To: design team
Subject: kick-off, robotic camera rail dolly

Our studio customers want moving shots without an operator on the floor. We will build a remotely driven dolly on floor rails, with a lifting column and a pan and tilt head. Expect 100 systems a year. It is a premium product: smooth, quiet motion comes before cost.

**Camera.** Up to 60 kg with lens and accessories, held by 3/8-16 UNC screws. One person must be able to balance it with the camera mounted. It needs 12 V at 40 W, one video and one genlock coax. Zoom, focus and iris use the lens's own motors.

**Motion**
- Travel: 2 m/s on a straight 10 m track, with at least 8.5 m usable.
- Lift: 150 mm/s over at least 400 mm. The lens must come down to 1.3 m for seated presenters and reach at least 1.45 m.
- Pan and tilt: 60 degrees per second, over at least 300 degrees of pan and 40 degrees of tilt each way.

**Transport**
- The dolly must fit through an 800 mm doorway.
- No piece of track may be longer than 2.4 m.
- The whole kit, track included but without the camera, must stay under 250 kg.

**Studio**
- Supply is 110 to 230 V AC, with about 1 kW in use.
- The control desk speaks RS-485 over an RJ45 socket. Its two-channel stop loop comes on a five-pin XLR.
- Microphones are open nearby, so the system must not be heard.
- No loose cable may swing beside the column.

**Safety.** Presenters walk close by. If the power fails, or a motor loses its connection to its load, the camera may sink 50 mm at most and the dolly must still stop on the track. There must be a stop button on the dolly as well as at the desk.

Processes and suppliers are open.

## Design

**1. A tall load on a narrow track**

I estimate 95 kg for dolly, column and head, so 155 kg with the camera. With the column raised, the centre of gravity is about 870 mm up. The outer wheels stand 400 mm from the middle, and the drive pulls 38 mm above the floor. The dolly tips at 155 × 9.81 × 0.40 / 0.83 ≈ 730 N. Every way of starting and stopping must stay below that. Normal ramps are 2.5 m/s², or 155 × 2.5 ≈ 390 N.

**2. Pulling the dolly without slip**

- Driven wheels lose. Quiet plastic tyres on aluminium grip at perhaps 0.2, so even eight driven wheels give 155 × 9.81 × 0.2 ≈ 300 N.
- I use a fixed 5M toothed belt, 25 mm wide, on edge beside one rail. Two 60 mm idlers loop it round a 26-tooth pulley.
- One turn moves 26 × 5 = 130 mm. Through a 5:1 gearbox, 2 m/s needs 2 / 0.13 × 60 × 5 ≈ 4,600 rpm, and the motor's top speed is 5,000.
- The drive gives 560 N at low speed and 370 N at 2 m/s, so the ramp eases to 370 / 155 ≈ 2.4 m/s² at the top.

The price is a straight track only, and a long belt that acts as a soft spring.

**3. Stopping when the drive cannot**

Buffers alone fail. At 2 m/s the dolly holds ½ × 155 × 2² = 310 J, and over a 40 mm stroke that is 7.8 kN, ten times the tipping force.

So an aluminium fin stands over the last metre at each end. Two magnet yokes under the dolly run astride it, 1.06 m and 0.46 m. At 160 N per m/s each they take off 160 × 1.52 / 155 ≈ 1.6 m/s, without power or belt. Hydraulic buffers take the rest, under 20 J.

If a safety switch finds the dolly too fast there, the motor brake joins in: 1.5 N m × 5 / 0.0207 m + 160 × 2 ≈ 680 N. That is close to 730 N and must be tested. A spring brake can grip harder than its rating and 7% does not cover that, so each bogie has a claw under the rail's head. If the brake grips twice as hard, the stop takes 2 × 362 + 320 ≈ 1,040 N, and the two trailing claws together hold (1,040 × 0.83 − 155 × 9.81 × 0.40) / 0.73 ≈ 350 N. The worst column roller then sees 3 × 1,040 / 680 ≈ 4.6 kN. That is only a tenth under its static 5.1 kN, with masses and grip both guessed, so the guides are not shown to hold this stop: the brake's greatest torque must come from its maker, or larger rollers go in.

**4. Rails that come apart and wheels that follow them**

- Rails are hollow extrusions with a 40 mm round head, 360 mm apart, in five 2 m sections and two end sets.
- Bonded steel cones align the joints and turnbuckles draw them tight.
- Eight grooved acetal tyres run in four bogies. Each bogie swivels on a post in a bronze bush and so follows its own rail.
- A claw on the outer side of each bogie reaches under the round head, with 1.7 mm of air. Two screws hold it, so that it comes off when the dolly is lifted from the rails.

**5. Lifting 400 mm from a low start**

A single stage loses. Its lowest lens height would be 215 (tube foot) + 400 + 140 (roller spacing) + about 125 (caps and clearances) + 424 (head) ≈ 1,300 mm, which is the limit with nothing in hand.

I use three hexagonal tubes, 160, 122 and 84 mm across flats.

- A 20 × 5 ball screw lifts the middle tube.
- Two ropes over a sheave on that tube lift the inner one twice as far, and a third rope draws it down.
- Each stage moves 225 mm between the limit switches, so the head moves 450 mm.
- With about 17 kg of head and inner stage and 7 kg of middle stage, the screw carries (2 × 77 + 7) × 9.81 ≈ 1,580 N. The drive is rated at 3,500 N.
- The load turns the screw with 1,580 × 0.005 / 2π ≈ 1.3 N m. A 4 N m brake on the screw itself holds it if the lift belt breaks.

Each stage runs on grooved rollers, 140 mm apart, on hardened rods. In the 680 N stop (4.4 m/s²) the upper ones see 77 × 4.4 × 1.09 / 0.14 ≈ 2.6 kN, or about 3 kN on the worst one, against 5.1 kN static. Ground shims set their preload.

**6. A head open on one side**

A fork would put a second arm where the viewfinder stands. One arm is enough if the tilt bearing takes 60 × 9.81 × 0.148 ≈ 87 N m, so the reducer has a crossed-roller output bearing.

Pan and tilt share one joint: a 0.6 N m motor and a 160:1 strain wave reducer, rated at 65 N m. For a long camera of 5 kg m², 50 mm out of balance and brought to speed in 0.2 s, tilt needs 29 + 26 = 55 N m. The joint's own spinning parts, about 0.85 kg cm², count as 0.000085 × 160² ≈ 2.2 kg m² and add 11. That makes 66 N m for 0.2 s, against 120 at peak; holding takes only the 29. At 60 degrees per second the motor turns at 1,600 rpm.

The camera hangs on two rods pinched from the arm's side. Its plate slides 84 mm forward before the rear shelf meets the cradle. A 5 mm key frees both adjustments with the camera on.

**7. Cables that never swing**

- The head cable runs flat over the same sheave as the ropes, so its length stays constant.
- A blind-mating plug joins the head to the column.
- A slip ring serves pan. Tilt cables pass through the hollow shaft inside a guard that turns with the camera.
- Mains and network trail over a slotted pole at the dolly's side.

**8. Stopping for people**

Both stop circuits go to a safety controller. All four drives brake at once. After 0.9 s it closes the spring brakes and cuts the drives; a ramp from 2 m/s takes 2 / 2.4 ≈ 0.83 s at most.

A button is no help to a presenter who steps in front unseen. Before release each nose needs a safety scanner that starts this stop in time. The safety controller has six inputs, of which four are taken and two wait for the scanners. The scanners themselves are not in the model, and until they are, this need is missed. Their place, clear of the buffers, and their fields must still be worked out: the ramp alone takes 2² / (2 × 2.4) ≈ 0.83 m, and each tenth of a second of reaction adds 0.2 m.

**9. Quiet electrics**

The 48 V supply has no fan, and air passes through slots in tray and lids. Camera power has its own 12 V supply, so a stop does not black out the picture.

**Making, at 100 a year**

- Extruded 6063: rails, tubes, housings, nose slopes, pole. The outer tube needs only 48 m a year, which barely pays for a die, but milling three bays along it is worse.
- Cut and drilled 6061 plate: cheeks, ribs, column flange. Cheeks and ribs take threads in their edges, so they are 12 mm thick.
- Milled 6061: deck, bogies, claws, arm, crosshead, side covers. Pockets have round corners for the cutter.
- Turned: hubs, posts, shafts, rods.
- Bought: motors, reducers, gearbox, screw, bearings, brakes, supplies, sensors.
- Casting is out, because most pieces are needed only 100 to 400 times a year, too few to pay for a tool.

**Assembly and service**

1. Join the track and screw it to the floor; fit fins, brackets and belt anchors.
2. Build the bogies, then the dolly from the deck downward, set it on the rails and fit the claws.
3. Push the belt's end in along the rail. The drive carrier's walls lead it round the pulley. Clamp and tension it, then fit the buffers.
4. Build the column on its base with the two lift ropes set in the open. The third rope is set from outside, by a nut on the outer tube's cap. Lower the column into the deck.
5. Bench-build each head motor with brake and encoder; it goes in and comes out as one unit.
6. Plug the head onto the column, mount the camera and balance it.

Drive fuses unscrew from above, in a well in the deck.

**Check against the brief**

| Target | Verdict |
|---|---|
| 60 kg | To be tested; lift and tilt torque hold by calculation, the guides only up to the 680 N stop |
| 2 m/s | Met by calculation; the last 1.2 m at each end is a slow zone |
| 8.5 m usable | Met, 9.5 m between buffers |
| Lift 400 mm, 150 mm/s | Met, 450 mm; the screw moves 75 mm/s, doubled by the ropes |
| Lens 1.3 to 1.45 m | Met, 1.17 to 1.62 m |
| Pan 300, tilt ±40 degrees | Met, 340 and ±45 |
| 60 degrees per second | Met by calculation |
| 800 mm door | Met by the dolly alone, 709 mm over the pole, with the arm panned to that side; centred on its trolley 482 + 300 = 782 mm, which leaves 18 mm and needs side stops to keep it centred |
| Track pieces 2.4 m | Met, 2.05 m with cones; the belt coils up |
| 250 kg | To be weighed; by estimate 95 + 1 for the claws + 110 for the track + 25 for the trolley = 231 kg, which leaves only 19 kg for planks, straps, floor screws and scanners, whose masses must still be worked out |
| 110 to 230 V, 1 kW | Voltage met, the supplies take 90 to 264 V; running power to be tested, as the drives can peak at 48 × 31 ≈ 1.5 kW |
| Camera and desk connections | Met for 3/8-16 screws, video and genlock coax, lens interface, RJ45 and five-pin XLR; the 12 V supply gives 72 W for the camera's 40 W, but the voltage drop up to the camera must be worked out |
| One-person balancing | Sliding to be tested at 60 kg; height is open, as one person would have to raise 60 × 9.81 ≈ 590 N by hand once the rods are unpinched, so they need a jacking screw |
| Not heard | To be tested |
| No swinging cable | Met; one short fixed lead curves round the column's foot |
| Sink under 50 mm | To be tested; I expect about 15 mm if the lift belt breaks |
| Stops on the track | To be tested; by calculation the claws hold the wheels down even at 1,040 N, on a track screwed to the floor |
| Presenters close by | Missed until each nose has its scanner |
| Stop button on the dolly | Met, one in the deck; but it lies about 0.23 m up, where ISO 13850 advises 0.6 to 1.7 m, so a higher place must be found |
| Cost | Not costed |

**Weak spots, all still open**

- The claws hold no better than the floor. Without them a sideways push of 155 × 9.81 × 0.18 / 1.56 ≈ 175 N at the raised lens would tip the dolly. With them it rises about 5 mm and is caught, but the track still needs a kept-clear zone, and each studio must let the cross ties be screwed to its floor through the holes they have. Claws, floor screws and column must all hold a person falling against the raised camera, which is still to be shown: the column's rollers reach their static 5.1 kN at 77 × 4.4 × 5.1 / 3 × 1.09 / 1.17 ≈ 540 N. At that push the two claws on the lifted side hold (540 × 1.56 − 155 × 9.81 × 0.18) / 0.36 ≈ 1,580 N, which bends each with about 75 MPa at its screw holes. The floor screws near the dolly must hold (540 × 1.62 − 155 × 9.81 × 0.20) / 0.14 ≈ 4.1 kN between them; their kind has to be worked out for each floor, and the model has only their holes.
- The fins do not hold a drive that runs away at full force past its own limits and the safety controller. Whether a single fault can get past both must be worked out before release.
- The rails lie on the floor without levelling screws, so the floor must be flat. How flat has to be worked out and asked of each studio.
- Off the rails the dolly cannot roll, because the belt drive hangs 18 mm below the wheels. The kit therefore needs a bought platform trolley, 1,000 × 600 mm with braked castors, of 25 kg at most. Two 40 mm planks with end and side stops carry the wheels on it, which leaves 40 − 18 = 22 mm under the drive, and straps hold the dolly down with its column lowered. Trolley, planks and straps are not in the model yet.

design.py (build123d, millimetres) builds the pieces and their assembly, and ends with product, the parts list, where each made piece names the folder of its shop programs. Its other words: bodies: what moves as one, the first standing still; joins: how the copies of a body hold; joints: a tree, each at 0 in the pose drawn; stops: copies that meet at the end of a range; couples: gears, screws, belts and cables; cables: drawn only; order: each copy with the way it comes from, and how far; show: about six seconds of the product at work; bends: pressed aside as the other moves; yearly: how many are made in a year; spec: the ratings, loads, sizes and flows of such a product; drives: what moves each axis; tools: tool points with their payload. Part 1 of 6:

FILE: design.py
"""Robotic rail camera dolly: track, four-bogie dolly, three-section column and one-armed pan and tilt head.

x runs along the rails. Pieces of the dolly, the column and the head take the floor as their datum for heights.
"""
from functools import cache
from math import acos, atan2, cos, degrees, hypot, pi, radians, sin, sqrt, tan

from build123d import *


# ---------------------------------------------------------------- Screw threads
PITCH = {2.5: 0.45, 3: 0.5, 4: 0.7, 5: 0.8, 6: 1, 8: 1.25, 10: 1.5, 16: 2}
CLEARANCE = {2.5: 2.9, 3: 3.4, 4: 4.5, 5: 5.5, 6: 6.6, 8: 9, 10: 11}
COUNTERBORE = {4: 7.5, 5: 10, 6: 11}
COUNTERSINK = 2.24  # ISO 10642 head, times the thread
TIGHT, BEARING_FIT = 0.02, 0.01  # what a seat is under a pressed pin, and under an outer ring
EDGE = 1  # chamfer of plates and handles
UNC_3_8 = 9.525  # 3/8-16 UNC camera screw
PILOT_FIT, SOFT_GRIP = 0.05, 0.08  # what a spigot is under its recess, and a plastic insert over its hole

# ---------------------------------------------------------------- Track
GAUGE = 360
RAIL_D, RAIL_Z, RAIL_BORE, SOCKET_D, SOCKET_L = 40, 46, 29, 30, 55
DRILL_LINE = 0.8  # depth of the vee along the foot, on which the tie screws lie
TIE_W, TIE_H, TIE_L = 60, 20, GAUGE - RAIL_D
TIE_SCREW_X, BUFFER_Y = 15, 85
TURNBUCKLE_Y, FLOOR_ANCHOR_Y = (12, 120), -60  # clear of the drive and the brakes, which pass low over the ties
SECTIONS, SECTION_L, END_L, TRACK_START = 5, 2000, 420, -620  # the standard kit: 10 m between two end sets
TRACK_L = SECTIONS * SECTION_L
TRACK_X = TRACK_START + TRACK_L / 2
JOINT_TIE = 90  # from a rail joint to the tie on either side
BUFFER_TIES = (235, 295)  # from the joint to the ties under the buffer bracket
SECTION_TIES = (JOINT_TIE - SECTION_L / 2, 0, SECTION_L / 2 - JOINT_TIE)
END_TIES = (JOINT_TIE, *BUFFER_TIES)
CONE_D, CONE_L = SOCKET_D - 0.08, 100
BRACKET_T, BRACKET_R, BRACKET_W, BRACKET_TOE, BRACKET_X, BRACKET_TOP = 10, 20, 216, 215, 325, 110
BUFFER_D, BUFFER_Z, BUFFER_TIP, BUFFER_BODY, BUFFER_EAR = 25, 120, 223, (280, 446), 23
FIN_Y, FIN_W, FIN_T, FIN_SCREW_Y, FIN_SPAN = 55, 60, 6, 19, (-1010, 160)  # the tee of a stopping zone, from the last rail joint outward
FIN_SCREWS = [(x, y) for x in (-SECTION_L / 2, -JOINT_TIE, JOINT_TIE) for y in (-FIN_SCREW_Y, FIN_SCREW_Y)]
BELT_Y, BELT_Z, BELT_W, BELT_T = -140, 38, 25, 2  # HTD 5M belt on edge, just over the ties and in the lee of one rail
CLAMP_X, CLAMP_L, CLAMP_GRIP, CLAMP_H, CLAMP_T, JAW_T, TENSION_STUD_L = 135, 60, 36, 46, 18, 6, 100
ANCHOR_L, ANCHOR_Y, ANCHOR_H, ANCHOR_BOLTS = 44, (-150, -115), 30, [(-12, -124), (12, -124)]
CLAMP_SCREWS = [(x, z) for x in (9, 29) for z in (-16.5, 16.5)]

# ---------------------------------------------------------------- Bogies
POST_X, POST_Y = 330, GAUGE / 2
WHEEL_D, WHEEL_W, TREAD_R, GROOVE_R, WHEEL_X = 106, 46, 29, 20.5, 70
AXLE_Z = RAIL_Z + RAIL_D / 2 + TREAD_R
HUB_D, HUB_W, AXLE_D, AXLE_L, WHEEL_BEARING_Y = 44, 49, 12, 52, 16
BLOCK_L, BLOCK_W, BLOCK_Z = 30, 50, (78, 116)
BOGIE_PLATE_L, BOGIE_PLATE_H, BOGIE_PLATE_T = 192, 49, 8
POST_D, POST_SHOULDER, POST_TOP, JOURNAL_D, BUSH_D = 35, 186, 236, 18, 24
POST_THREAD, RELIEF_D, RELIEF_W, POST_CAP_ROOM = 16, 13, 4.15, (22, 13)
BUSH_GRIP, JOURNAL_PLAY = 0.05, 0.09  # pressing closes the bush's bore by 0.025, which leaves 0.065 to run in
POST_BRACKET_W, POST_BRACKET_Z, POST_BRACKET_SCREW = 42, 190, 60
POST_CAP_D, POST_CAP_H, POST_CAP_RIM, POST_CAP_TOP_D, POST_CAP_SEAT, POST_CAP_CIRCLE = 45, 27, 14, 24, 12, 33
CLAW_W, CLAW_T, CLAW_TOP, CLAW_SCREW_X = 60, 12, 116, 22
CLAW_TOE = [(14.5, 25.5), (14.5, 29.5), (20.5, 36.5)]  # out from the rail's middle, and up; the slope lies 1.7 mm under the head

# ---------------------------------------------------------------- Dolly
DECK_L, DECK_W, DECK_T, DECK_Z, DECK_WAIST = 790, 410, 20, 214, 260
DECK_TOP = DECK_Z + DECK_T
DOLLY_W = 453
NOSE_W, NOSE_T, NOSE_X, NOSE_SEAM, BELLY_Z = 254, 20, 474, 134, 87  # the rear nose is the same
NOSE_KNEE = DECK_TOP - (NOSE_X - DECK_L / 2)
NOTCH_W, NOTCH_Z = 80, 121
KNEE_SCREW_Z, END_SCREW_Z = 142, (105, 125)
SLOPE_SCREWS = [(s, y) for s in (39, 70) for y in (-51, 51)]  # down the slope, across
CHEEK_Y, PLATE_T, RIB_X = 97, 12, 152
CHEEK_X = RIB_X + PLATE_T / 2
CHEEK_DECK_X, CHEEK_FLOOR_X, CHEEK_RIB_Z = (210, 365), (200, 390), (135, 200)
FLOOR_Z, FLOOR_T, TRAY_T = 110, 10, 3
FLOOR_TOP, TRAY_TOP = FLOOR_Z + FLOOR_T, FLOOR_Z + TRAY_T
RIB_DECK_Y, RIB_TRAY_Y = 175, (118, 158)
COVER_IN, COVER_OUT, COVER_FLAT, COVER_END, COVER_Z = 190, DOLLY_W / 2, 160, 262, 93
COVER_FACET, COVER_BEVEL, COVER_ARCH = 30, 9, 72
COVER_GROOVE, COVER_GROOVE_Z, COVER_SCREW_Z, COVER_SINK = 4, (106, 118, 134, 145, 196), (126, 157, 186), 7
POLE_X, POLE_Z, POLE_W, POLE_H, POLE_END, POLE_ROOT = -85, 168, 20, 40, 482, 232
POLE_PLATE_T, POLE_PLATE_END, POLE_FOOT_T, POLE_FOOT_X, POLE_SCREW_Y = 10, 326, 12, (-44, -26), 297
KEEPER_Y, KEEPER_L, KEEPER_H, KEEPER_PITCH = 262, 36, 19, 20
PANEL_X, PANEL_L, PANEL_W, PANEL_T = 305, 166, 220, 3
PANEL_TOP = DECK_TOP + PANEL_T
PANEL_SCREWS = [(PANEL_X + x, y) for x in (-76, 76) for y in (-103, 103)]
MAINS_SOCKETS, NETWORK_SOCKET, VIDEO_SOCKETS = [(338, -72), (338, 72)], (338, -34), [(367, -10), (367, 22)]
MAINS_SWITCH, COLUMN_SOCKET, STOP_SOCKET = (296, -62), (252, -48), (296, -26)
D_SOCKETS = [*MAINS_SOCKETS, NETWORK_SOCKET, STOP_SOCKET]
FUSE_HOLDER, PANEL_EARTH, STOP_BUTTON, STOP_WELL, STOP_Z = (367, -72), (296, 66), (-300, 60), 50, DECK_Z + 5
FUSES, FUSE_WELL = [(-252, y) for y in (70, 20, 45)], ((-270, -234), (2, 88))  # travel, lift and head, sunk in the deck beside the stop button
D_SIZE, D_SCREWS = 24, [(-12, 9.5), (12, -9.5)]  # D-size panel cut-out
DECK_BONDS, FLANGE_BOND, FLOOR_BONDS, TRAY_EARTH = ((212, -116), (190, -80)), (126, -152), ((300, 45), (-172, -45)), (134, -45)  # earthing points; the deck's on top and beneath
# Travel drive
PULLEY_AT, PULLEY_TEETH, PULLEY_W, IDLER_D, IDLER_SPREAD = (243, -36), 26, 28, 60, 50
IDLER_Y = BELT_Y + (BELT_T + IDLER_D) / 2
IDLERS = [(PULLEY_AT[0] - IDLER_SPREAD, IDLER_Y), (PULLEY_AT[0] + IDLER_SPREAD, IDLER_Y)]
CARRIER_L, CARRIER_Y, CARRIER_Z, CARRIER_TOP, CARRIER_SPACER_D = 140, (-146, 18), 55, 65, 16  # the bogie drops out past its edge
CARRIER_SCREWS = [(PULLEY_AT[0] + x, y) for x in (-58, 58) for y in (-80, 8)]
GUIDE_IDLER_D, GUIDE_PULLEY_D, GUIDE_WALL, GUIDE_BASE, GUIDE_NOSE, GUIDE_SKIRT = 71, 49, 3.5, 82, 27, 6  # the walls that lead the belt; nose and skirt end so far from the pulley's axis
GUIDE_SKIRT_R = 1  # the skirt's ends are rounded, and stand clear of the belt's straight runs
SERVO_W, SERVO_L, SERVO_PILOT, SERVO_CIRCLE, SERVO_FLANGE, SERVO_SHAFT = 60, 119, 50, 70, 7, 14  # 60 mm servo flange
GEARBOX_W, GEARBOX_H, GEARBOX_AXIS, GEARBOX_NECK, GEARBOX_PILOT, GEARBOX_CIRCLE, GEARBOX_SHAFT, GEARBOX_RATIO = 62, 82, 52, 75, 50, 70, 16, 5
RANGE_SENSOR, RANGE_LEAD, SENSOR_SCREWS = (438, 30), (438, 51), [(-8, 0), (8, 0)]
ZONE_SENSOR, ZONE_SENSOR_H, ZONE_LEAD, ZONE_SENSOR_SCREWS = (400, FIN_Y - 26), 50, (366, 20), [(-13, 0), (13, 0)]
YOKE_X, YOKE_L, YOKE_W, YOKE_H, YOKE_GAP, YOKE_ROOF, YOKE_SINK, YOKE_SCREWS = 300, 140, 44, 72, 12, 24, 6, [(-50, 0), (50, 0)]
# Electrics: centre, size, fixing holes from the centre
UNITS = {
    "Main supply": ((0, -126), (280, 124, 41), [(x, y) for x in (-110, 110) for y in (-45, 45)]),
    "Camera supply": ((75, 140), (99, 82, 30), [(-28, 0), (28, 0)]),
    "Travel drive": ((-65, 135), (118, 76, 34), [(-45, 0), (45, 0)]),
    "Mains filter": ((215, 50), (70, 46, 29), [(-22, 0), (22, 0)]),
    "Contactor": ((-215, 45), (45, 58, 60), [(0, -18), (0, 18)]),
    "Control supply": ((-233, -45), (99, 82, 30), [(-28, 0), (28, 0)]),
    "Safety controller": ((-345, 55), (110, 60, 45), [(-40, 0), (40, 0)]),
    "Lift drive": ((20, 136), (90, 32, 62), [(-32, 0), (32, 0)]),
}
TRAY_UNITS, REAR_UNITS = ("Main supply", "Camera supply", "Travel drive"), ("Contactor", "Control supply", "Safety controller")
STRIP_W, STRIP_H, MAINS_TERMINALS = 12, 8, (-72, -104, -160)  # terminal strips; where the leads land on the main supply's
BOARD_AT, BOARD_SIZE, BOARD_LIFT = (-345, -25), (110, 80, 1.6), 10
BOARD_PLUGS = {"supply": (46, -18), "contactor": (46, 16), "stop": (32, 33), "travel bus": (14, 33), "column bus": (-4, 33), "network": (-22, 33), "front sensor": (-46, -12), "rear sensor": (-46, 12)}
BOARD_HOLES = [(x, y) for x in (-50, 50) for y in (-35, 35)]

# ---------------------------------------------------------------- Column
OUTER_A, MIDDLE_A, INNER_A, TUBE_WALL = 80, 61, 42, 5  # hexagons, from the axis to a flat
BAY_W, BAY_A, BAY_WALL, BAY_PLATE_T, BAY_PLATE_Z = 50, 101, 4, 3, 412
BAY_FACES, GUIDE_FACES = (-90, 30, 150), (-30, 90, 210)
CORNERS = range(0, 360, 60)
OUTER_Z, MIDDLE_Z, INNER_Z = (170, 648), (420, 895), (675, 1140)
CAP_T, INNER_CAP_T, MIDDLE_FOOT_T, INNER_FOOT_T, BASE_T = 12, 18, 10, 10, 12
BASE_Z = OUTER_Z[0] - BASE_T
STAGE_DOWN, STAGE_UP = 205, 20
STOP_DOWN, STOP_UP = STAGE_DOWN + 10, STAGE_UP + 8  # and on to the stops
ROD_D, ROD_SUNK, ROD_BED = 10, 1.5, 0.15  # the bed of epoxy takes up what the extruded groove is off
GUIDE_L, GUIDE_W, GUIDE_T, SHIM_T, FORK_T = 212, 40, 14, 1, 8
FORK_SEAT = GUIDE_T + SHIM_T
OUTER_GUIDE_Z, MIDDLE_GUIDE_Z = 522, 779
ROLLER_Z, ROLLER_D, ROLLER_W, ROLLER_ROOT, ROLLER_CORE, ROLLER_PIN = 70, 35, 15.9, 15.65, 20, 12  # LFR5201-10 track roller
ROLLER_IN = OUTER_A - MIDDLE_A + ROD_SUNK - ROD_D / 2 - ROLLER_ROOT  # its axis, under the face of the tube
WINDOW_W, WINDOW_L, FORK_W, FORK_KNEE, FORK_TIP = 22.6, 37, 22, 80, 1.5
GUIDE_SCREWS, GUIDE_JACKS = [(x, y) for x in (-30, 30) for y in (-14.5, 14.5)], [(0, -14.5), (0, 14.5)]
FORK_SCREWS, FORK_JACKS = [(47, 0)] + [(x, y) for x in (62, 73) for y in (-15, 15)], [(86, -13), (86, 13), (100, 0)]
BAY_PLATE_SCREWS = [(z, y) for z in (616, 636) for y in (-12, 12)]
FOOT_BLOCK, FOOT_BLOCK_Z = (16, 14, 22), (241, 251)
SWITCH_RAIL_Z, SWITCH_RAIL_SCREW_Z = (192, 450), (320, 348, 376, 404)
MIDDLE_FOOT_Z, INNER_FOOT_Z = MIDDLE_Z[0] - MIDDLE_FOOT_T, INNER_Z[0] - INNER_FOOT_T
LIMIT_Z = (MIDDLE_FOOT_Z - STAGE_DOWN, MIDDLE_Z[0] + STAGE_UP)  # each switch opens as the leading edge of the flag passes its middle
SWITCH_RAIL_T, SWITCH_RAIL_A, SWITCH_SCREW_A, SWITCH_LEAD_Z = 8, (70, 96), 91, 184
LIMIT_A, LIMIT_SCREWS, LIMIT_GAP, FLAG_X, FLAG_A = 78, [(-6, 0), (6, 0)], 2, (-4, 12), 69
FLANGE_X, FLANGE_W, FLANGE_T, FLANGE_Z = (-190, 150), 324, 10, 226
FLANGE_TOP = FLANGE_Z + FLANGE_T
FLANGE_BOLTS = [(x, y) for x in (-100, 100) for y in (-143, 143)]
PILLARS = [(x, y) for x in (-92, 92) for y in (-92, 92)]
HANDLE_POST, HANDLE_POST_D, HANDLE_Z, HANDLE_T, HANDLE_W, HANDLE_BOW = 130, 20, 314, 20, 24, 152
HOUSING_L, HOUSING_W, HOUSING_WALL, HOUSING_TOP, LID_T = 148, 72, 3, 310, 3
HOUSING_SCREWS = [(x, y) for x in (-68, 68) for y in (-30, 30)]
LIFT_MOTOR_X = -140
HOUSINGS = [Pos(LIFT_MOTOR_X, 0) * Rot(0, 0, 90), Pos(4, 122)]
INLET_Y, INLET_Z = -14, 294
# Lift drive
MOTOR_PLATE_T, MOTOR_SINK, LIFT_TEETH, LIFT_BELT_Z, LIFT_BELT_W, LIFT_PULLEY_W = 15, 9, (18, 48), 127, 15, 18
MOTOR_PLATE_SCREWS = [(LIFT_MOTOR_X + x, y) for x in (-22, 22) for y in (-46, 46)]
SUPPORT_D, SUPPORT_W, SUPPORT_T, SUPPORT_Z = 36, 44, 10, OUTER_Z[0] - 4  # FK12 support unit
SCREW_D, SCREW_LEAD, SCREW_JOURNAL, SCREW_END_D, SCREW_KEY_Z = 20, 5, 12, 10, (120, 142)  # end for FK12: journal 12, M12 x 1, drive end 10
SCREW_SHOULDER, SCREW_STEP = SUPPORT_Z + 13, SUPPORT_Z - 23
NUT_D, NUT_L, NUT_FLANGE, NUT_CIRCLE = 36, 42, 10, 47  # DIN 69051 nut, 20 x 5
NUT_FLANGE_D, NUT_FLATS, NUT_FLOAT, SLIDE_T, NUT_SCREW_D, NUT_SCREW_L = 58, 44, 1, 1.5, 5, 12  # room round the nut, its slide washer, and the shoulder of its screws
NUT_Z = MIDDLE_FOOT_Z - SLIDE_T - NUT_FLANGE
SCREW_TOP, STOP_WASHER_D, STOP_WASHER_T = NUT_Z + NUT_L + STOP_UP, 28, 4
SCREW_BRAKE_D, SCREW_BRAKE_Z, SCREW_BRAKE_CIRCLE, SCREW_BRAKE_SINK, SCREW_DISC_D, SCREW_DISC_Z = 80, 137, 70, 5, 58, (139, 142)
SCREW_SENSOR_X, SCREW_SENSOR_Y, SCREW_SENSOR_FOOT, SCREW_SENSOR_SCREWS = (-76, -52, -40), (11, 25), 8, [(-70, 18), (-59, 18)]
LIFT_BUFFER_D, LIFT_BUFFER_CIRCLE, LIFT_BUFFER_ANGLES = 30, 96, (120, 300)
MAST_D, MAST_Y, SHEAVE_Z, SHEAVE_R, SHEAVE_RIM, SHEAVE_W, ROPE_Y, ROPE_D, ROPE_GROOVE = 14, 25, 790, 25, 27, 32, 13.5, 2.5, 3
MAST_SPIGOT, MAST_NECK_L, SHEAVE_PIN, SHEAVE_SPACER = 8, 25, 8, 1.9
ROPE_KEEPER_Z = SHEAVE_Z + SHEAVE_RIM + 0.8 + SHEAVE_PIN / 2  # the pin that keeps ropes and cable in their grooves
TERMINAL_STUD, TERMINAL_TOP, ROPE_SPRING_H, RETURN_STUD, RETURN_FLATS = 18, 24, 5, 28, (3.5, 7)
RETURN_X, RETURN_Y, RETURN_Z, RETURN_R, RETURN_W, RETURN_PIN = 20, 53, 400, 18, 9, 6  # the pulley of the rope that draws the inner tube down
RETURN_CHEEK, RETURN_CHEEK_Y, RETURN_SCREW_Y = (10, 15), (37, 59), 43
FLAT_CABLE_W, FLAT_CABLE_T, BUNDLE_D = 17, 2.5, 4.8  # the head cable is flat over the sheave, and two round bundles before and after it
CABLE_ENTRY, CABLE_EXIT, BRAKE_LEAD, CABLE_RISERS = (-52, 0), (-96, -44), (32, 100), [(12, -32), (12, 32)]
BASE_JOINT_X, BASE_JOINT_H, BASE_JOINT_SCREWS, FOOT_JOINT = (-62, -36), 12, [(-49, -15), (-49, 15)], (19, 6)

# ---------------------------------------------------------------- Head
PAN_ANGLE, PAN_RANGE, TILT_RANGE = 7, 170, 45
COLLAR_A, COLLAR_T, COLLAR_SCREW_R, COLLAR_DOWEL_ANGLE, SCALLOP_D, SCALLOP_R = 54, 24, 48, 72, 36, 64
COLLAR_Z = INNER_Z[1] + INNER_CAP_T
PAN_Z = COLLAR_Z + COLLAR_T + 2
PILOT_D, PILOT_H, SHORT_DOWEL_L = 28, 3, 12  # spigots and dowels of the head's flanges
# As the head is lowered on the column, its sleeve enters 47 mm above the seat, the dowel at 18 and the plug at 9
SLEEVE_D, SLEEVE_L, SLEEVE_SEAT_D, SLEEVE_SEAT_H, HEAD_DOWEL_L, HEAD_DOWEL_OUT = 30, 47, 26, 20, 30, 18
HEAD_PLUG_D, HEAD_PLUG_H, HEAD_NOSE, INSERT_FLAT = 22, 18, (18, 9), 10
SOCKET_Z, SOCKET_H, SOCKET_FLANGE, SOCKET_CIRCLE, SOCKET_ANGLES = COLLAR_Z - SLEEVE_L - 1, 26, (54, 4), 44, (0, 130, 240)  # uneven, so that it goes on one way only
HEAD_PLUG_Z, SLIP_RING_TOP, SLIP_RING_L, SLIP_STUB_TOP, SLIP_LEAD_D = SOCKET_Z + 3, COLLAR_Z + SLEEVE_SEAT_H, 42, PAN_Z + 2, 3.6
SLEEVE_SCREW_Z = (HEAD_PLUG_Z + 12, SLIP_RING_TOP - 32)
TILT_STOP_R, TILT_PIN_D, TILT_PIN_L, TILT_BUFFER_BORE, TILT_BUFFER_D, TILT_BUFFER_L = 61, 12, 40, 11.7, 19, 16  # the crosshead meets it at 47 degrees each way; the drive's 120 N m bend the pin with 175 MPa
TILT_X, TILT_Z = -164, 1560
ARM_W, BEAM_Z, UPRIGHT_X, RING_D, STUB_X, STUB_Z, RIB_TIP = 70, (1218, 1276), (-220, -166), 100, 86, 1244, -132
ARM_WALL, ARM_FLOOR, ARM_SLOT, ARM_COVER_T = 6, 10, 20, 2
BEAM_POCKET, UPRIGHT_POCKET = (-152, -64), (1305, 1487)
ARM_SCREWS = [(x, y) for x in (-211, -175) for y in (-25, 25)]
ARM_DOWELS, DOWEL_D, ARM_WAY_X = [(-193, -25), (-193, 25)], 5, -196
BEAM_COVER_SCREWS = [(x, y) for x in (-159, -57) for y in (-24, 24)]
UPRIGHT_COVER_SCREWS = [(z, y) for z in (1298, 1503) for y in (-16, 16)]
PAN_DRIVE_X, TILT_DRIVE_Z, LENS_UNIT_Z, HEAD_DRIVE, HEAD_DRIVE_PITCH = -108, 1394, 1456, (56, 44, 14), 48
# Pan and tilt joint, measured along its axis from the output face
REDUCER_D, REDUCER_L, OUTPUT_D, OUTPUT_CIRCLE, CASE_CIRCLE, REDUCER_RATIO = 85, 37, 62, 44, 76, 160
WEB_END, CAN_PILOT, CAN_D, CAN_FLANGE_D, CAN_FLANGE_END, CAN_END, CAN_CIRCLE = 43, 60, 66, 84, 47, 71, 58
STATOR_D, STATOR_S, ROTOR_D, SHAFT_D, SHAFT_S = 50, (46, 68), 30, 17, (21.5, 91)
WAVE_D, WAVE_S, CUP_FLOOR, CIRCLIP_D, CIRCLIP_GROOVE = 58, (24, 36), 17.5, 16.2, 1.1  # DIN 471 ring, 17 x 1
SHAFT_FLATS, BRAKE_FLATS_S, ENCODER_SEAT_D, ENCODER_SEAT_S = 15.6, 75, 15.5, 86.5
JOINT_BEARING_S, BELL_END, BRAKE_END, ENCODER_END, ENCODER_CIRCLE = (38.5, 69), 76, 86, 91, 36
CAP_INSIDE, CAP_END, CAP_REGISTER, WELL_D, LEAD_S, LEAD_NOTCH = 107, 111, 96, 86, 66, 6
SHAFT_BORE, GUARD_D, GUARD_WALL, PAN_CAP_EDGE, TILT_CAP_EDGE = 13, 12, 1, 3, 4.5
ENCODER_D, TUBE_S, TUBE_SLOT, TUBE_FLANGE_T, TUBE_HUB = 44, (-5, 96), (4, 5.5), 3, (20, 98)  # the tube that turns the slip ring, and its flange
CASE_ANGLES, CAN_ANGLES, SPACER_ANGLES = [22.5 + 45 * k for k in range(8)], (60, 180, 300), (90, 270)
# Cradle
CROSSHEAD_X, CROSSHEAD_W, CROSSHEAD_H, CROSSHEAD_GRIP = (-160, -112), 152, 64, 20
CROSSHEAD_TOP = TILT_Z + CROSSHEAD_H / 2
HANGER_X, HANGER_Y, HANGER_D, PINCH_Y, PINCH_Z, PINCH_SINK, SLIT = -126, 52, 16, 68, 15, 7, 2
ELBOW_W, ELBOW_AXIS, ELBOW_NOSE, CAMERA_PLUG_END = 20, 14, (17, 28), 70  # the camera's socket looks to the rear
CRADLE_X, CRADLE_W, CRADLE_Z, CRADLE_T = (-140, 46), 132, 1425, 12
HEEL_W, HEEL_H, HEEL_SCREWS = 28, 20, [(HANGER_X, -32), (HANGER_X, 32)]
CAMERA_X, CAMERA_PLATE_W, CAMERA_PLATE_Y = -16, 84, (-66, 226)
CAMERA_PLATE_Z = CRADLE_Z + CRADLE_T
CAMERA_Z = CAMERA_PLATE_Z + CRADLE_T
CAMERA_SCREW_Y, CAMERA_SCREW_L, LENS_RISE = (88, 128), 13, 22
BALANCE_X, BALANCE_SLOT_Y, PLATE_SINK, SLIDE_NUT, WASHER_T = 28, (-50, 126), 6, (10, 5), 1.6
CAMERA_PLATE_SCREWS = [(CAMERA_X + side * BALANCE_X, y) for side in (-1, 1) for y in (-30, 30)]
SHELF_X, SHELF_Y, SHELF_GROOVES, SHELF_GROOVE = (-46, 94), (150, 230), (206, 220), (6, 4)
SHELF_SCREWS = [(CAMERA_X + x, y) for x, y in ((-15, 166), (28, 166), (28, 192))]
SHELF_THREADS = [(x, sum(SHELF_GROOVES) / 2) for x in (-5, 53)]  # for accessories
STEADY_AT, STEADY_D, STEADY_TOP, STEADY_BAR_Z, BALL_KNOB_D = (74, 164), 18, 1800, 1762, 32
FINDER_BAR_X, FINDER_AT, FINDER_SCREW_X, FINDER_D, FINDER_TOP = 27, (120, -8), 37, 10, 1680

# ================================================================ Features
X, Y, Z = Vector(1, 0, 0), Vector(0, 1, 0), Vector(0, 0, 1)
STANDING = (Align.CENTER, Align.CENTER, Align.MIN)
HANGING = (Align.CENTER, Align.CENTER, Align.MAX)
BOTH = (-1, 1)


def facing(way, points):
    """Places at the points, with z along way: the mouths of holes and the seats of screws."""
    return [Plane(point, z_dir=way).location for point in points]


def on_top(z, points):
    return facing(Z, [(x, y, z) for x, y in points])


def under(z, points):
    return facing(-Z, [(x, y, z) for x, y in points])


def circle_of(d, angles):
    return [(d / 2 * cos(radians(a)), d / 2 * sin(radians(a))) for a in angles]


def nested(frames, places):
    return [frame * place for frame in frames for place in places]


def holes(d, depth, places):
    with Locations(*places):
        Cylinder(d / 2, depth, align=HANGING, mode=Mode.SUBTRACT)


def tapped(m, depth, places):
    """Blind threads, drilled two pitches and a half deeper."""
    holes(m, depth, places)
    holes(round(m - PITCH[m], 1), depth + 2.5 * PITCH[m], places)


def reamed(d, depth, places):
    """Blind, and drilled deeper than the reamer goes."""
    holes(d, depth, places)
    holes(round(d - 0.2, 1), depth + 1, places)


def countersunk(m, depth, places):
    holes(CLEARANCE[m], depth, places)
    with Locations(*places):
        Cone(m / 2, COUNTERSINK * m / 2, (COUNTERSINK - 1) * m / 2, align=HANGING, mode=Mode.SUBTRACT)


def counterbored(m, sink, depth, places):
    holes(CLEARANCE[m], depth, places)
    holes(COUNTERBORE[m], sink, places)


def lead_in(d, places, size=0.5):
    with Locations(*places):
        Cone(d / 2, d / 2 + size, size, align=HANGING, mode=Mode.SUBTRACT)


def block(x, y, z, mode=Mode.ADD):
    """A box between the two ends of x, y and z."""
    with Locations((sum(x) / 2, sum(y) / 2, sum(z) / 2)):
        Box(abs(x[1] - x[0]), abs(y[1] - y[0]), abs(z[1] - z[0]), mode=mode)


def barrel(d, z0, z1, at=(0, 0), mode=Mode.ADD):
    with Locations((*at, z0)):
        Cylinder(d / 2, z1 - z0, align=STANDING, mode=mode)


def about(width, centre=0):
    return centre - width / 2, centre + width / 2


def outline(points, plane=Plane.XY):
    with BuildSketch(plane) as sketch:
        with BuildLine():
            Polyline(*points, close=True)
        make_face()
    return sketch.sketch


def half_section(*points):
    """The section of a turned piece, as (diameter, z)."""
    return outline([(d / 2, z) for d, z in points], Plane.XZ)


def pad(x, y, radius, plane=Plane.XY):
    with BuildSketch(plane) as sketch:
        with Locations((sum(x) / 2, sum(y) / 2)):
            RectangleRounded(x[1] - x[0], y[1] - y[0], radius)
    return sketch.sketch


def hexagon(apothem, z=0, corner=0):
    """A hexagon with its corners on x, cut back by corner."""
    with BuildSketch(Plane.XY.offset(z)) as sketch:
        RegularPolygon(apothem, 6, major_radius=False)
        if corner:
            chamfer(sketch.vertices(), corner)
    return sketch.sketch


def corners_near(sketch, points):
    return [sketch.vertices().sort_by_distance(Vector(*point))[0] for point in points]


def across_x(x):
    """A sketch plane at x, with y to the right and z up."""
    return Plane.YZ.offset(x)


def across_y(y):
    """A sketch plane at y, with x to the right and z up; it looks toward -y."""
    return Plane.XZ.offset(-y)


def tube_face(angle, apothem, z=0):
    """A frame on a face of the column: x up the tube, z out of the face."""
    return Rot(0, 0, angle) * Plane((apothem, 0, z), x_dir=Z, z_dir=X).location


def corner_circle(apothem):
    """The circle of the screws in a tube's corners."""
    return 2 * (apothem / cos(radians(30)) - 8)


def pulley_od(teeth):
    return teeth * 5 / pi - 1.14  # HTD 5M


# ================================================================ Standard parts
KEY = {2.5: 2, 3: 2.5, 4: 3, 5: 4, 6: 5, 8: 6, 10: 8}
SMALL_KEY = {3: 2, 4: 2.5, 5: 3, 6: 4, 8: 5, 10: 6}
CAP_HEAD = {2.5: 4.5, 3: 5.5, 4: 7, 5: 8.5, 6: 10, 8: 13, 10: 16}
BUTTON_HEAD = {3: 5.7, 4: 7.6, 5: 9.5, 6: 10.5}
KEYWAYS = {10: (3, 1.4), 14: (5, 2.3), 16: (5, 2.3)}  # DIN 6885
BEARINGS = {"6001": (12, 17.1, 28, 8), "608": (8, 12.5, 22, 7), "6803": (17, 19.9, 26, 5)}


@cache
def make_screw(standard, m, length):
    with BuildPart() as screw:
        tip = [(0, -length), (0.8 * m, -length), (m, 0.1 * m - length)]
        if standard == "ISO4762":
            top, key = m, KEY[m]
            head = [(m, 0), (CAP_HEAD[m], 0), (CAP_HEAD[m], 0.9 * m), (CAP_HEAD[m] - 0.2 * m, m)]
        elif standard == "ISO10642":
            top, key = 0, SMALL_KEY[m]
            head = [(m, -(COUNTERSINK - 1) * m / 2), (COUNTERSINK * m, 0)]
        elif standard == "ISO7380":
            top, key = 0.55 * m, SMALL_KEY[m]
            head = [(m, 0), (BUTTON_HEAD[m], 0), (BUTTON_HEAD[m], 0.08 * m), (0.8 * BUTTON_HEAD[m], 0.33 * m), (0.8 * m, top)]
        else:
            top, key, head = 0, m / 2, [(m, 0)]
        revolve(half_section(*tip, *head, (0, top)), Axis.Z)
        extrude(hexagon(key / 2, top), -0.45 * m, mode=Mode.SUBTRACT)
    return screw.part


def make_hexagon_bolt(m, length, flats, height):
    with BuildPart() as bolt:
        extrude(hexagon(flats / 2), height)
        barrel(m, -length, 0)
    return bolt.part


def make_nut(m, flats, height):
    with BuildPart() as nut:
        extrude(hexagon(flats / 2), height)
        barrel(m, 0, height, mode=Mode.SUBTRACT)
    return nut.part


def make_ring(bore, outside, height, z=0):
    with BuildPart() as ring:
        barrel(outside, z, z + height)
        barrel(bore, z, z + height, mode=Mode.SUBTRACT)
    return ring.part


def make_pin(d, length, z=0):
    with BuildPart() as pin:
        barrel(d, z, z + length)
        chamfer(pin.edges().filter_by(GeomType.CIRCLE), d / 10)
    return pin.part


def make_inner_ring(number):
    bore, land, _, width = BEARINGS[number]
    with BuildPart() as ring:
        add(make_ring(bore, land, width))
        chamfer(ring.edges().filter_by(GeomType.CIRCLE).group_by(SortBy.RADIUS)[0], 0.3)
    return ring.part


def make_outer_ring(number):
    _, land, outside, width = BEARINGS[number]
    with BuildPart() as ring:
        add(make_ring(land + 0.2, outside, width))
        chamfer(ring.edges().filter_by(GeomType.CIRCLE).group_by(SortBy.RADIUS)[-1], 0.3)
    return ring.part


def make_lead_bush(hole, bore, length):
    """Pushed into a hole from z = 0, up to its collar."""
    with BuildPart() as bush:
        revolve(half_section((bore, 1), (hole + 2, 1), (hole + 2, 0), (hole + SOFT_GRIP, 0), (hole + SOFT_GRIP, 0.5 - length), (hole - 0.6, -length), (bore, -length)), Axis.Z)
    return bush.part


def make_spacer(m, flats, length, stud):
    """A male and female hexagon spacer."""
    with BuildPart() as spacer:
        extrude(hexagon(flats / 2), length)
        barrel(m, -stud, 0)
        holes(m, min(length - 2, 3 * m), on_top(length, [(0, 0)]))
    return spacer.part


# ================================================================ Track
JAW_SCREWS, JAW_THREADS = (facing(Y, [(x, y, z) for x, z in CLAMP_SCREWS]) for y in (CLAMP_T / 2, -BELT_T / 2))


def rail_section():
    with BuildSketch() as section:
        with Locations((0, RAIL_Z)):
            Circle(RAIL_D / 2)
        Rectangle(RAIL_D, TIE_H, align=(Align.CENTER, Align.MIN))
        with Locations((0, TIE_H)):
            Trapezoid(RAIL_D - 8, 12, 62, align=(Align.CENTER, Align.MIN))
        fillet([v for v in section.vertices() if v.Y < RAIL_Z - 10], 1.5)
        with Locations(*[(side * RAIL_D / 2, TIE_H / 2) for side in BOTH]):
            RegularPolygon(DRILL_LINE, 4, mode=Mode.SUBTRACT)
        with Locations((0, RAIL_Z)):
            Circle(RAIL_BORE / 2, mode=Mode.SUBTRACT)
        with Locations((0, TIE_H / 2 + 1)):
            RectangleRounded(RAIL_D - 12, 12, 2, mode=Mode.SUBTRACT)
        with Locations((0, TIE_H)):
            RectangleRounded(14, 11, 2, mode=Mode.SUBTRACT)
    return section.sketch


def tie_screw_seats(ties, side):
    return facing(Y * side, [(x + k * TIE_SCREW_X, side * RAIL_D / 2, TIE_H / 2) for x in ties for k in BOTH])


def rail(start, length, ties):
    """Countersunk from both sides, so that it serves left and right. The sockets are drilled true to the running face, so that joints have no step."""
    with BuildPart() as profile:
        extrude(across_x(start) * rail_section(), length, dir=X)
        for side in BOTH:
            countersunk(6, RAIL_D, tie_screw_seats(ties, side))
            holes(SOCKET_D, SOCKET_L, facing(X * side, [(start + (1 + side) * length / 2, 0, RAIL_Z)]))
    return profile.part


def make_rail():
    return rail(-SECTION_L / 2, SECTION_L, SECTION_TIES)


def make_end_rail():
    return rail(0, END_L, END_TIES)


def tie_bar():
    Box(TIE_W, TIE_L, TIE_H, align=STANDING)
    for side in BOTH:
        tapped(6, 17, facing(Y * side, [(k * TIE_SCREW_X, side * TIE_L / 2, TIE_H / 2) for k in BOTH]))


def make_cross_tie():
    with BuildPart() as tie:
        tie_bar()
        holes(8, TIE_H, on_top(TIE_H, [(0, y) for y in TURNBUCKLE_Y]))
        holes(6, TIE_H, on_top(TIE_H, [(0, FIN_Y + side * FIN_SCREW_Y) for side in BOTH]))
        countersunk(8, TIE_H, on_top(TIE_H, [(0, FLOOR_ANCHOR_Y)]))
    return tie.part


def make_end_tie():
    """Carries the buffer bracket and the belt's anchor."""
    with BuildPart() as tie:
        tie_bar()
        holes(8, TIE_H, on_top(TIE_H, [(0, -BUFFER_Y), (0, BUFFER_Y), *ANCHOR_BOLTS]))
    return tie.part


def make_joint_cone():
    with BuildPart() as cone:
        revolve(half_section((0, -CONE_L / 2), (CONE_D - 2, -CONE_L / 2), (CONE_D, 1 - CONE_L / 2), (CONE_D, 25), (16, CONE_L / 2), (0, CONE_L / 2)), Axis.Z)
    return cone.part


def make_rail_plug():
    with BuildPart() as plug:
        revolve(half_section((0, 4), (RAIL_D - 10, 4), (RAIL_D - 1, 2), (RAIL_D - 1, 0), (SOCKET_D + 0.08, 0), (SOCKET_D + 0.08, -14), (SOCKET_D - 4, -14), (SOCKET_D - 4, 0), (0, 0)), Axis.Z)
    return plug.part


def make_turnbuckle():
    with BuildPart() as buckle:
        with Locations((0, 0, 3)):
            Cylinder(2.6, 2 * JOINT_TIE - 14, rotation=(0, 90, 0))
        extrude(across_x(-40) * Pos(0, 3) * hexagon(6.5), 80, dir=X)
        for side in BOTH:
            barrel(20, 0, 6, (side * JOINT_TIE, 0))
            barrel(8.5, 0, 6, (side * JOINT_TIE, 0), Mode.SUBTRACT)
    return buckle.part


def make_buffer_bracket():
    """x from the rail joint outward. The buffers' full 10 kN bend it with 260 MPa."""
    back, sole = BRACKET_X + BRACKET_T, TIE_H + BRACKET_T
    with BuildPart() as bracket:
        with BuildSketch(across_y(BRACKET_W / 2)) as angle:
            add(outline([(BRACKET_TOE, TIE_H), (back, TIE_H), (back, BUFFER_Z + BUFFER_EAR), (BRACKET_X, BUFFER_Z + BUFFER_EAR), (BRACKET_X, sole), (BRACKET_TOE, sole)]))
            fillet(corners_near(angle, [(back, TIE_H)]), BRACKET_R + BRACKET_T)
            fillet(corners_near(angle, [(BRACKET_X, sole)]), BRACKET_R)
        extrude(amount=BRACKET_W)
        with BuildSketch(across_x(BRACKET_X)):
            with Locations((0, BUFFER_Z)):
                Rectangle(BRACKET_W, 2 * BUFFER_EAR, align=(Align.CENTER, Align.MIN))
            add(pad(about(2 * (BUFFER_Y - BUFFER_EAR)), (BRACKET_TOP, BUFFER_Z + BUFFER_EAR), 6))
            with Locations((-BUFFER_Y, BUFFER_Z), (BUFFER_Y, BUFFER_Z)):
                Circle(BUFFER_EAR, mode=Mode.SUBTRACT)
        extrude(amount=BRACKET_T, mode=Mode.SUBTRACT)
        holes(BUFFER_D + 0.5, BRACKET_T, facing(X, [(back, side * BUFFER_Y, BUFFER_Z) for side in BOTH]))
        holes(CLEARANCE[8], BRACKET_T, on_top(sole, [(x, side * BUFFER_Y) for x in BUFFER_TIES for side in BOTH]))
    return bracket.part


def make_buffer():
    """z from the rail joint outward. The brake fin leaves the loaded dolly 0.5 m/s at most, or 20 J, which lifts no wheel."""
    with BuildPart() as buffer:
        revolve(half_section((0, BUFFER_TIP), (19, BUFFER_TIP), (22, BUFFER_TIP + 2), (22, BUFFER_TIP + 14), (8, BUFFER_TIP + 14), (8, BUFFER_BODY[0]),
                             (BUFFER_D, BUFFER_BODY[0]), (BUFFER_D, BUFFER_BODY[1] - 2), (BUFFER_D - 4, BUFFER_BODY[1]), (0, BUFFER_BODY[1])), Axis.Z)
    return buffer.part


def brake_fin_section():
    """A 60 x 60 x 6 tee on its back."""
    with BuildSketch() as section:
        with Locations((0, TIE_H)):
            Rectangle(FIN_W, FIN_T, align=(Align.CENTER, Align.MIN))
            Rectangle(FIN_T, FIN_W, align=(Align.CENTER, Align.MIN))
    return section.sketch


def make_brake_fin():
    """x from the rail joint outward. The dolly's two magnet yokes run 1.06 and 0.46 m on it, and need neither power nor the belt: they slow the loaded dolly from 2 to under 0.5 m/s, with 400 N at most."""
    with BuildPart() as fin:
        extrude(across_x(FIN_SPAN[0]) * brake_fin_section(), FIN_SPAN[1] - FIN_SPAN[0], dir=X)
        countersunk(6, FIN_T, on_top(TIE_H + FIN_T, FIN_SCREWS))
    return fin.part


def make_belt_anchor():
    with BuildPart() as anchor:
        block(about(ANCHOR_L), ANCHOR_Y, (TIE_H, TIE_H + ANCHOR_H))
        holes(CLEARANCE[8], ANCHOR_L, facing(X, [(ANCHOR_L / 2, BELT_Y, BELT_Z)]))
        holes(CLEARANCE[8], ANCHOR_H, on_top(TIE_H + ANCHOR_H, ANCHOR_BOLTS))
    return anchor.part


def make_belt_clamp():
    """Hangs between two ties, with 21 mm of travel to tension the belt."""
    with BuildPart() as clamp:
        block((0, CLAMP_L), (BELT_T / 2, CLAMP_T / 2), about(CLAMP_H))
        block((CLAMP_GRIP + 4, CLAMP_L), about(CLAMP_T), about(CLAMP_H))
        countersunk(4, (CLAMP_T - BELT_T) / 2, JAW_SCREWS)
        tapped(8, 14, facing(X, [(CLAMP_L, 0, 0)]))
    return clamp.part


def make_belt_jaw():
    with BuildPart() as jaw:
        block((0, CLAMP_GRIP + 2), (-BELT_T / 2 - JAW_T, -BELT_T / 2), about(CLAMP_H))
        holes(4, JAW_T, JAW_THREADS)
    return jaw.part


def make_track_belt():
    """From clamp to clamp with its teeth to the rail, and the loop that the idlers lay round the drive pulley. Two metres from the dolly it has sunk 5 mm, and stands on the ties."""
    reach = TRACK_L / 2 + CLAMP_X + CLAMP_GRIP
    pulley, rise = Vector(*PULLEY_AT), PULLEY_AT[1] - IDLER_Y
    span = (IDLER_D + pulley_od(PULLEY_TEETH)) / 2 + BELT_T
    leave = degrees(atan2(rise, IDLER_SPREAD) - acos(span / hypot(rise, IDLER_SPREAD)))
    rear, front = (Vector(*at) for at in IDLERS)
    with BuildPart() as belt:
        with BuildSketch(Plane.XY.offset(BELT_Z - BELT_W / 2)):
            with BuildLine():
                for out in (0, BELT_T):
                    a = CenterArc(rear, IDLER_D / 2 + out, -90, 90 + leave)
                    b = CenterArc(pulley, pulley_od(PULLEY_TEETH) / 2 + BELT_T - out, 180 + leave, -180 - 2 * leave)
                    c = CenterArc(front, IDLER_D / 2 + out, 180 - leave, 90 + leave)
                    Line((TRACK_X - reach, (a @ 0).Y), a @ 0)
                    Line(a @ 1, b @ 0)
                    Line(b @ 1, c @ 0)
                    Line(c @ 1, (TRACK_X + reach, (c @ 1).Y))
                for side in BOTH:
                    Line(*[(TRACK_X + side * reach, y) for y in about(BELT_T, BELT_Y)])
            make_face()
        extrude(amount=BELT_W, dir=Z)
    return belt.part


# ================================================================ Bogies
POST_CAP_SCREWS = circle_of(POST_CAP_CIRCLE, CORNERS)
CLAW_SEATS = facing(-Y, [(side * CLAW_SCREW_X, -BLOCK_W / 2 - BOGIE_PLATE_T - CLAW_T, AXLE_Z) for side in BOTH])


def make_wheel_tyre():
    with BuildPart() as tyre:
        with BuildSketch(Plane.XZ):
            add(outline([(HUB_D / 2, -WHEEL_W / 2), (WHEEL_D / 2 - 0.6, -WHEEL_W / 2), (WHEEL_D / 2, 0.6 - WHEEL_W / 2), (WHEEL_D / 2, WHEEL_W / 2 - 0.6), (WHEEL_D / 2 - 0.6, WHEEL_W / 2), (HUB_D / 2, WHEEL_W / 2)]))
            with Locations((TREAD_R + GROOVE_R, 0)):
                Circle(GROOVE_R, mode=Mode.SUBTRACT)
                Rectangle(GROOVE_R, 2 * GROOVE_R, align=(Align.MIN, Align.CENTER), mode=Mode.SUBTRACT)
        revolve(axis=Axis.Z)
        lead_in(HUB_D, on_top(WHEEL_W / 2, [(0, 0)]) + under(-WHEEL_W / 2, [(0, 0)]), 0.8)
    return tyre.part

def make_wheel_hub():
    """Knurled where the tyre is pressed on."""
    seat, end, grip = BEARINGS["6001"][2] - BEARING_FIT, HUB_W / 2, HUB_D + 0.08
    with BuildPart() as hub:
        revolve(half_section((seat + 1, -end), (grip - 2, -end), (grip, 1 - end), (grip, WHEEL_W / 2), (HUB_D + 6, WHEEL_W / 2), (HUB_D + 6, end), (seat + 1, end), (seat, end - 0.5),
                             (seat, WHEEL_BEARING_Y), (24, WHEEL_BEARING_Y), (24, -WHEEL_BEARING_Y), (seat, -WHEEL_BEARING_Y), (seat, 0.5 - end)), Axis.Z)
    return hub.part


def make_wheel_axle():
    with BuildPart() as axle:
        barrel(AXLE_D, *about(AXLE_L))
        chamfer(axle.edges().filter_by(GeomType.CIRCLE), 0.5)
        tapped(6, 12, on_top(AXLE_L / 2, [(0, 0)]) + under(-AXLE_L / 2, [(0, 0)]))
    return axle.part


def make_bogie_plate():
    """z = 0 lies on the block; the bosses bear on the inner rings, and take the ends of the axles."""
    axles, boss = [(-WHEEL_X, 0), (WHEEL_X, 0)], 0.9
    with BuildPart() as plate:
        with BuildSketch():
            SlotOverall(BOGIE_PLATE_L, BOGIE_PLATE_H)
        extrude(amount=BOGIE_PLATE_T)
        chamfer(plate.edges().group_by(Axis.Z)[-1], EDGE)
        for at in axles:
            barrel(17, -boss, 0, at)
        holes(AXLE_D + 0.1, boss + (AXLE_L - BLOCK_W) / 2, under(-boss, axles))
        countersunk(6, BOGIE_PLATE_T, on_top(BOGIE_PLATE_T, [*axles, (0, 0)]))
        holes(6, BOGIE_PLATE_T, on_top(BOGIE_PLATE_T, [(side * CLAW_SCREW_X, 0) for side in BOTH]))  # for the claw, on the outer plate
    return plate.part


def make_bogie_block():
    with BuildPart() as centre:
        extrude(pad(about(BLOCK_L), about(BLOCK_W), 2, Plane.XY.offset(BLOCK_Z[0])), BLOCK_Z[1] - BLOCK_Z[0])
        holes(POST_THREAD, BLOCK_Z[1] - BLOCK_Z[0], on_top(BLOCK_Z[1], [(0, 0)]))
        for side in BOTH:
            tapped(6, 11, facing(Y * side, [(0, side * BLOCK_W / 2, AXLE_Z)]))
    return centre.part


def make_bogie_post():
    """Screws into the block, with thread lock."""
    foot, journal = BLOCK_Z[1], JOURNAL_D - JOURNAL_PLAY
    with BuildPart() as post:
        revolve(half_section((0, foot - 28), (RELIEF_D, foot - 28), (POST_THREAD, foot - 26.5), (POST_THREAD, foot - RELIEF_W), (RELIEF_D, foot - RELIEF_W), (RELIEF_D, foot),
                             (POST_D - 1, foot), (POST_D, foot + 0.5), (POST_D, POST_SHOULDER - 1), (POST_D - 2, POST_SHOULDER), (journal, POST_SHOULDER), (journal, POST_TOP - 0.5), (journal - 1, POST_TOP), (0, POST_TOP)), Axis.Z)
        tapped(10, 17, on_top(POST_TOP, [(0, 0)]))
    return post.part


def make_post_bush():
    """Passes through bracket and deck, and so sets the one to the other."""
    flange, seat, pilot = POST_BRACKET_Z - 3, BUSH_D + BUSH_GRIP, BUSH_D - 0.04
    with BuildPart() as bush:
        revolve(half_section((JOURNAL_D + 1, flange), (32, flange), (32, POST_BRACKET_Z), (seat, POST_BRACKET_Z), (seat, DECK_Z - 2), (pilot, DECK_Z - 1),
                             (pilot, DECK_TOP - 1), (pilot - 1, DECK_TOP - 0.5), (JOURNAL_D, DECK_TOP - 0.5), (JOURNAL_D, flange + 0.5)), Axis.Z)
    return bush.part


def make_post_bracket():
    """y points from the post to the middle of the dolly."""
    height = DECK_Z - POST_BRACKET_Z
    with BuildPart() as bracket:
        with BuildSketch(Plane.XY.offset(POST_BRACKET_Z)):
            Circle(POST_BRACKET_W / 2)
            Rectangle(POST_BRACKET_W, POST_Y - CHEEK_Y - PLATE_T / 2 - 0.5, align=(Align.CENTER, Align.MIN))
        extrude(amount=height)
        holes(BUSH_D, height, on_top(DECK_Z, [(0, 0)]))
        lead_in(BUSH_D, under(POST_BRACKET_Z, [(0, 0)]))
        tapped(4, 10, on_top(DECK_Z, POST_CAP_SCREWS))
        tapped(6, 12, on_top(DECK_Z, [(0, POST_BRACKET_SCREW)]))
    return bracket.part


def make_post_cap():
    """The set screw in its crown bears on the post, and sets the bogie's height."""
    room, ceiling = POST_CAP_ROOM
    with BuildPart() as cap:
        revolve(half_section((room, 0), (POST_CAP_D, 0), (POST_CAP_D, POST_CAP_RIM), (POST_CAP_TOP_D, POST_CAP_H), (10, POST_CAP_H), (10, ceiling), (room, ceiling)), Axis.Z)
        counterbored(4, POST_CAP_H - POST_CAP_SEAT, POST_CAP_H, on_top(POST_CAP_H, POST_CAP_SCREWS))
    return cap.part


def make_rail_claw():
    """In the frame of its bogie, on the outer plate. Before it bites, the wheels' flanges still reach below the middle of the rail's head, so it cannot slip out sideways."""
    face, (low, shelf) = BLOCK_W / 2 + BOGIE_PLATE_T, (CLAW_TOE[0][1], CLAW_TOE[-1][1])
    hook = [*CLAW_TOE, (face, shelf), (face, CLAW_TOP), (face + CLAW_T, CLAW_TOP), (face + CLAW_T, low)]
    with BuildPart() as claw:
        with BuildSketch(across_x(-CLAW_W / 2)) as profile:
            add(outline([(-y, z) for y, z in hook]))
            fillet(corners_near(profile, [(-face, shelf)]), 4)
        extrude(amount=CLAW_W)
        countersunk(6, CLAW_T, CLAW_SEATS)
    return claw.part


# ================================================================ Dolly
FORE_AFT = [Rot(0, 0, 0), Rot(0, 0, 180)]
BOGIES = [Pos(x * POST_X, y * POST_Y) * Rot(0, 0, 0 if y < 0 else 180) for y in BOTH for x in (1, -1)]
DECK_SCREWS = [(a * x, b * y) for a in BOTH for b in BOTH for x, y in [*((x, CHEEK_Y) for x in CHEEK_DECK_X), (RIB_X, RIB_DECK_Y), (POST_X, POST_Y - POST_BRACKET_SCREW)]]
RIB_BONDS, TRAY_SCREWS = ([(a * RIB_X, b * y) for a in BOTH for b in BOTH] for y in RIB_TRAY_Y)
SLOPE = Plane((DECK_L / 2, 0, DECK_TOP), x_dir=X - Z, z_dir=X + Z).location
NOSE_IN = NOSE_X - NOSE_T
FLOOR_W = 2 * CHEEK_Y - PLATE_T


def fixings(*units):
    return [(UNITS[unit][0][0] + x, UNITS[unit][0][1] + y) for unit in units for x, y in UNITS[unit][2]]


def beside(at, offsets):
    return [(at[0] + x, at[1] + y) for x, y in offsets]


def deck_outline():
    lobe = POST_CAP_D / 2
    with BuildSketch() as plan:
        quarter = [(DECK_WAIST, DECK_W / 2), (POST_X + lobe, POST_Y + lobe), (POST_X + lobe, NOSE_W / 2), (DECK_L / 2, NOSE_W / 2)]
        half = quarter + [(x, -y) for x, y in reversed(quarter)]
        add(outline(half + [(-x, -y) for x, y in half]))
        fillet(corners_near(plan, [(a * (POST_X + lobe), b * (POST_Y + lobe)) for a in BOTH for b in BOTH]), lobe)
        fillet(corners_near(plan, [(a * (POST_X + lobe), b * NOSE_W / 2) for a in BOTH for b in BOTH]), 12)
    return plan.sketch
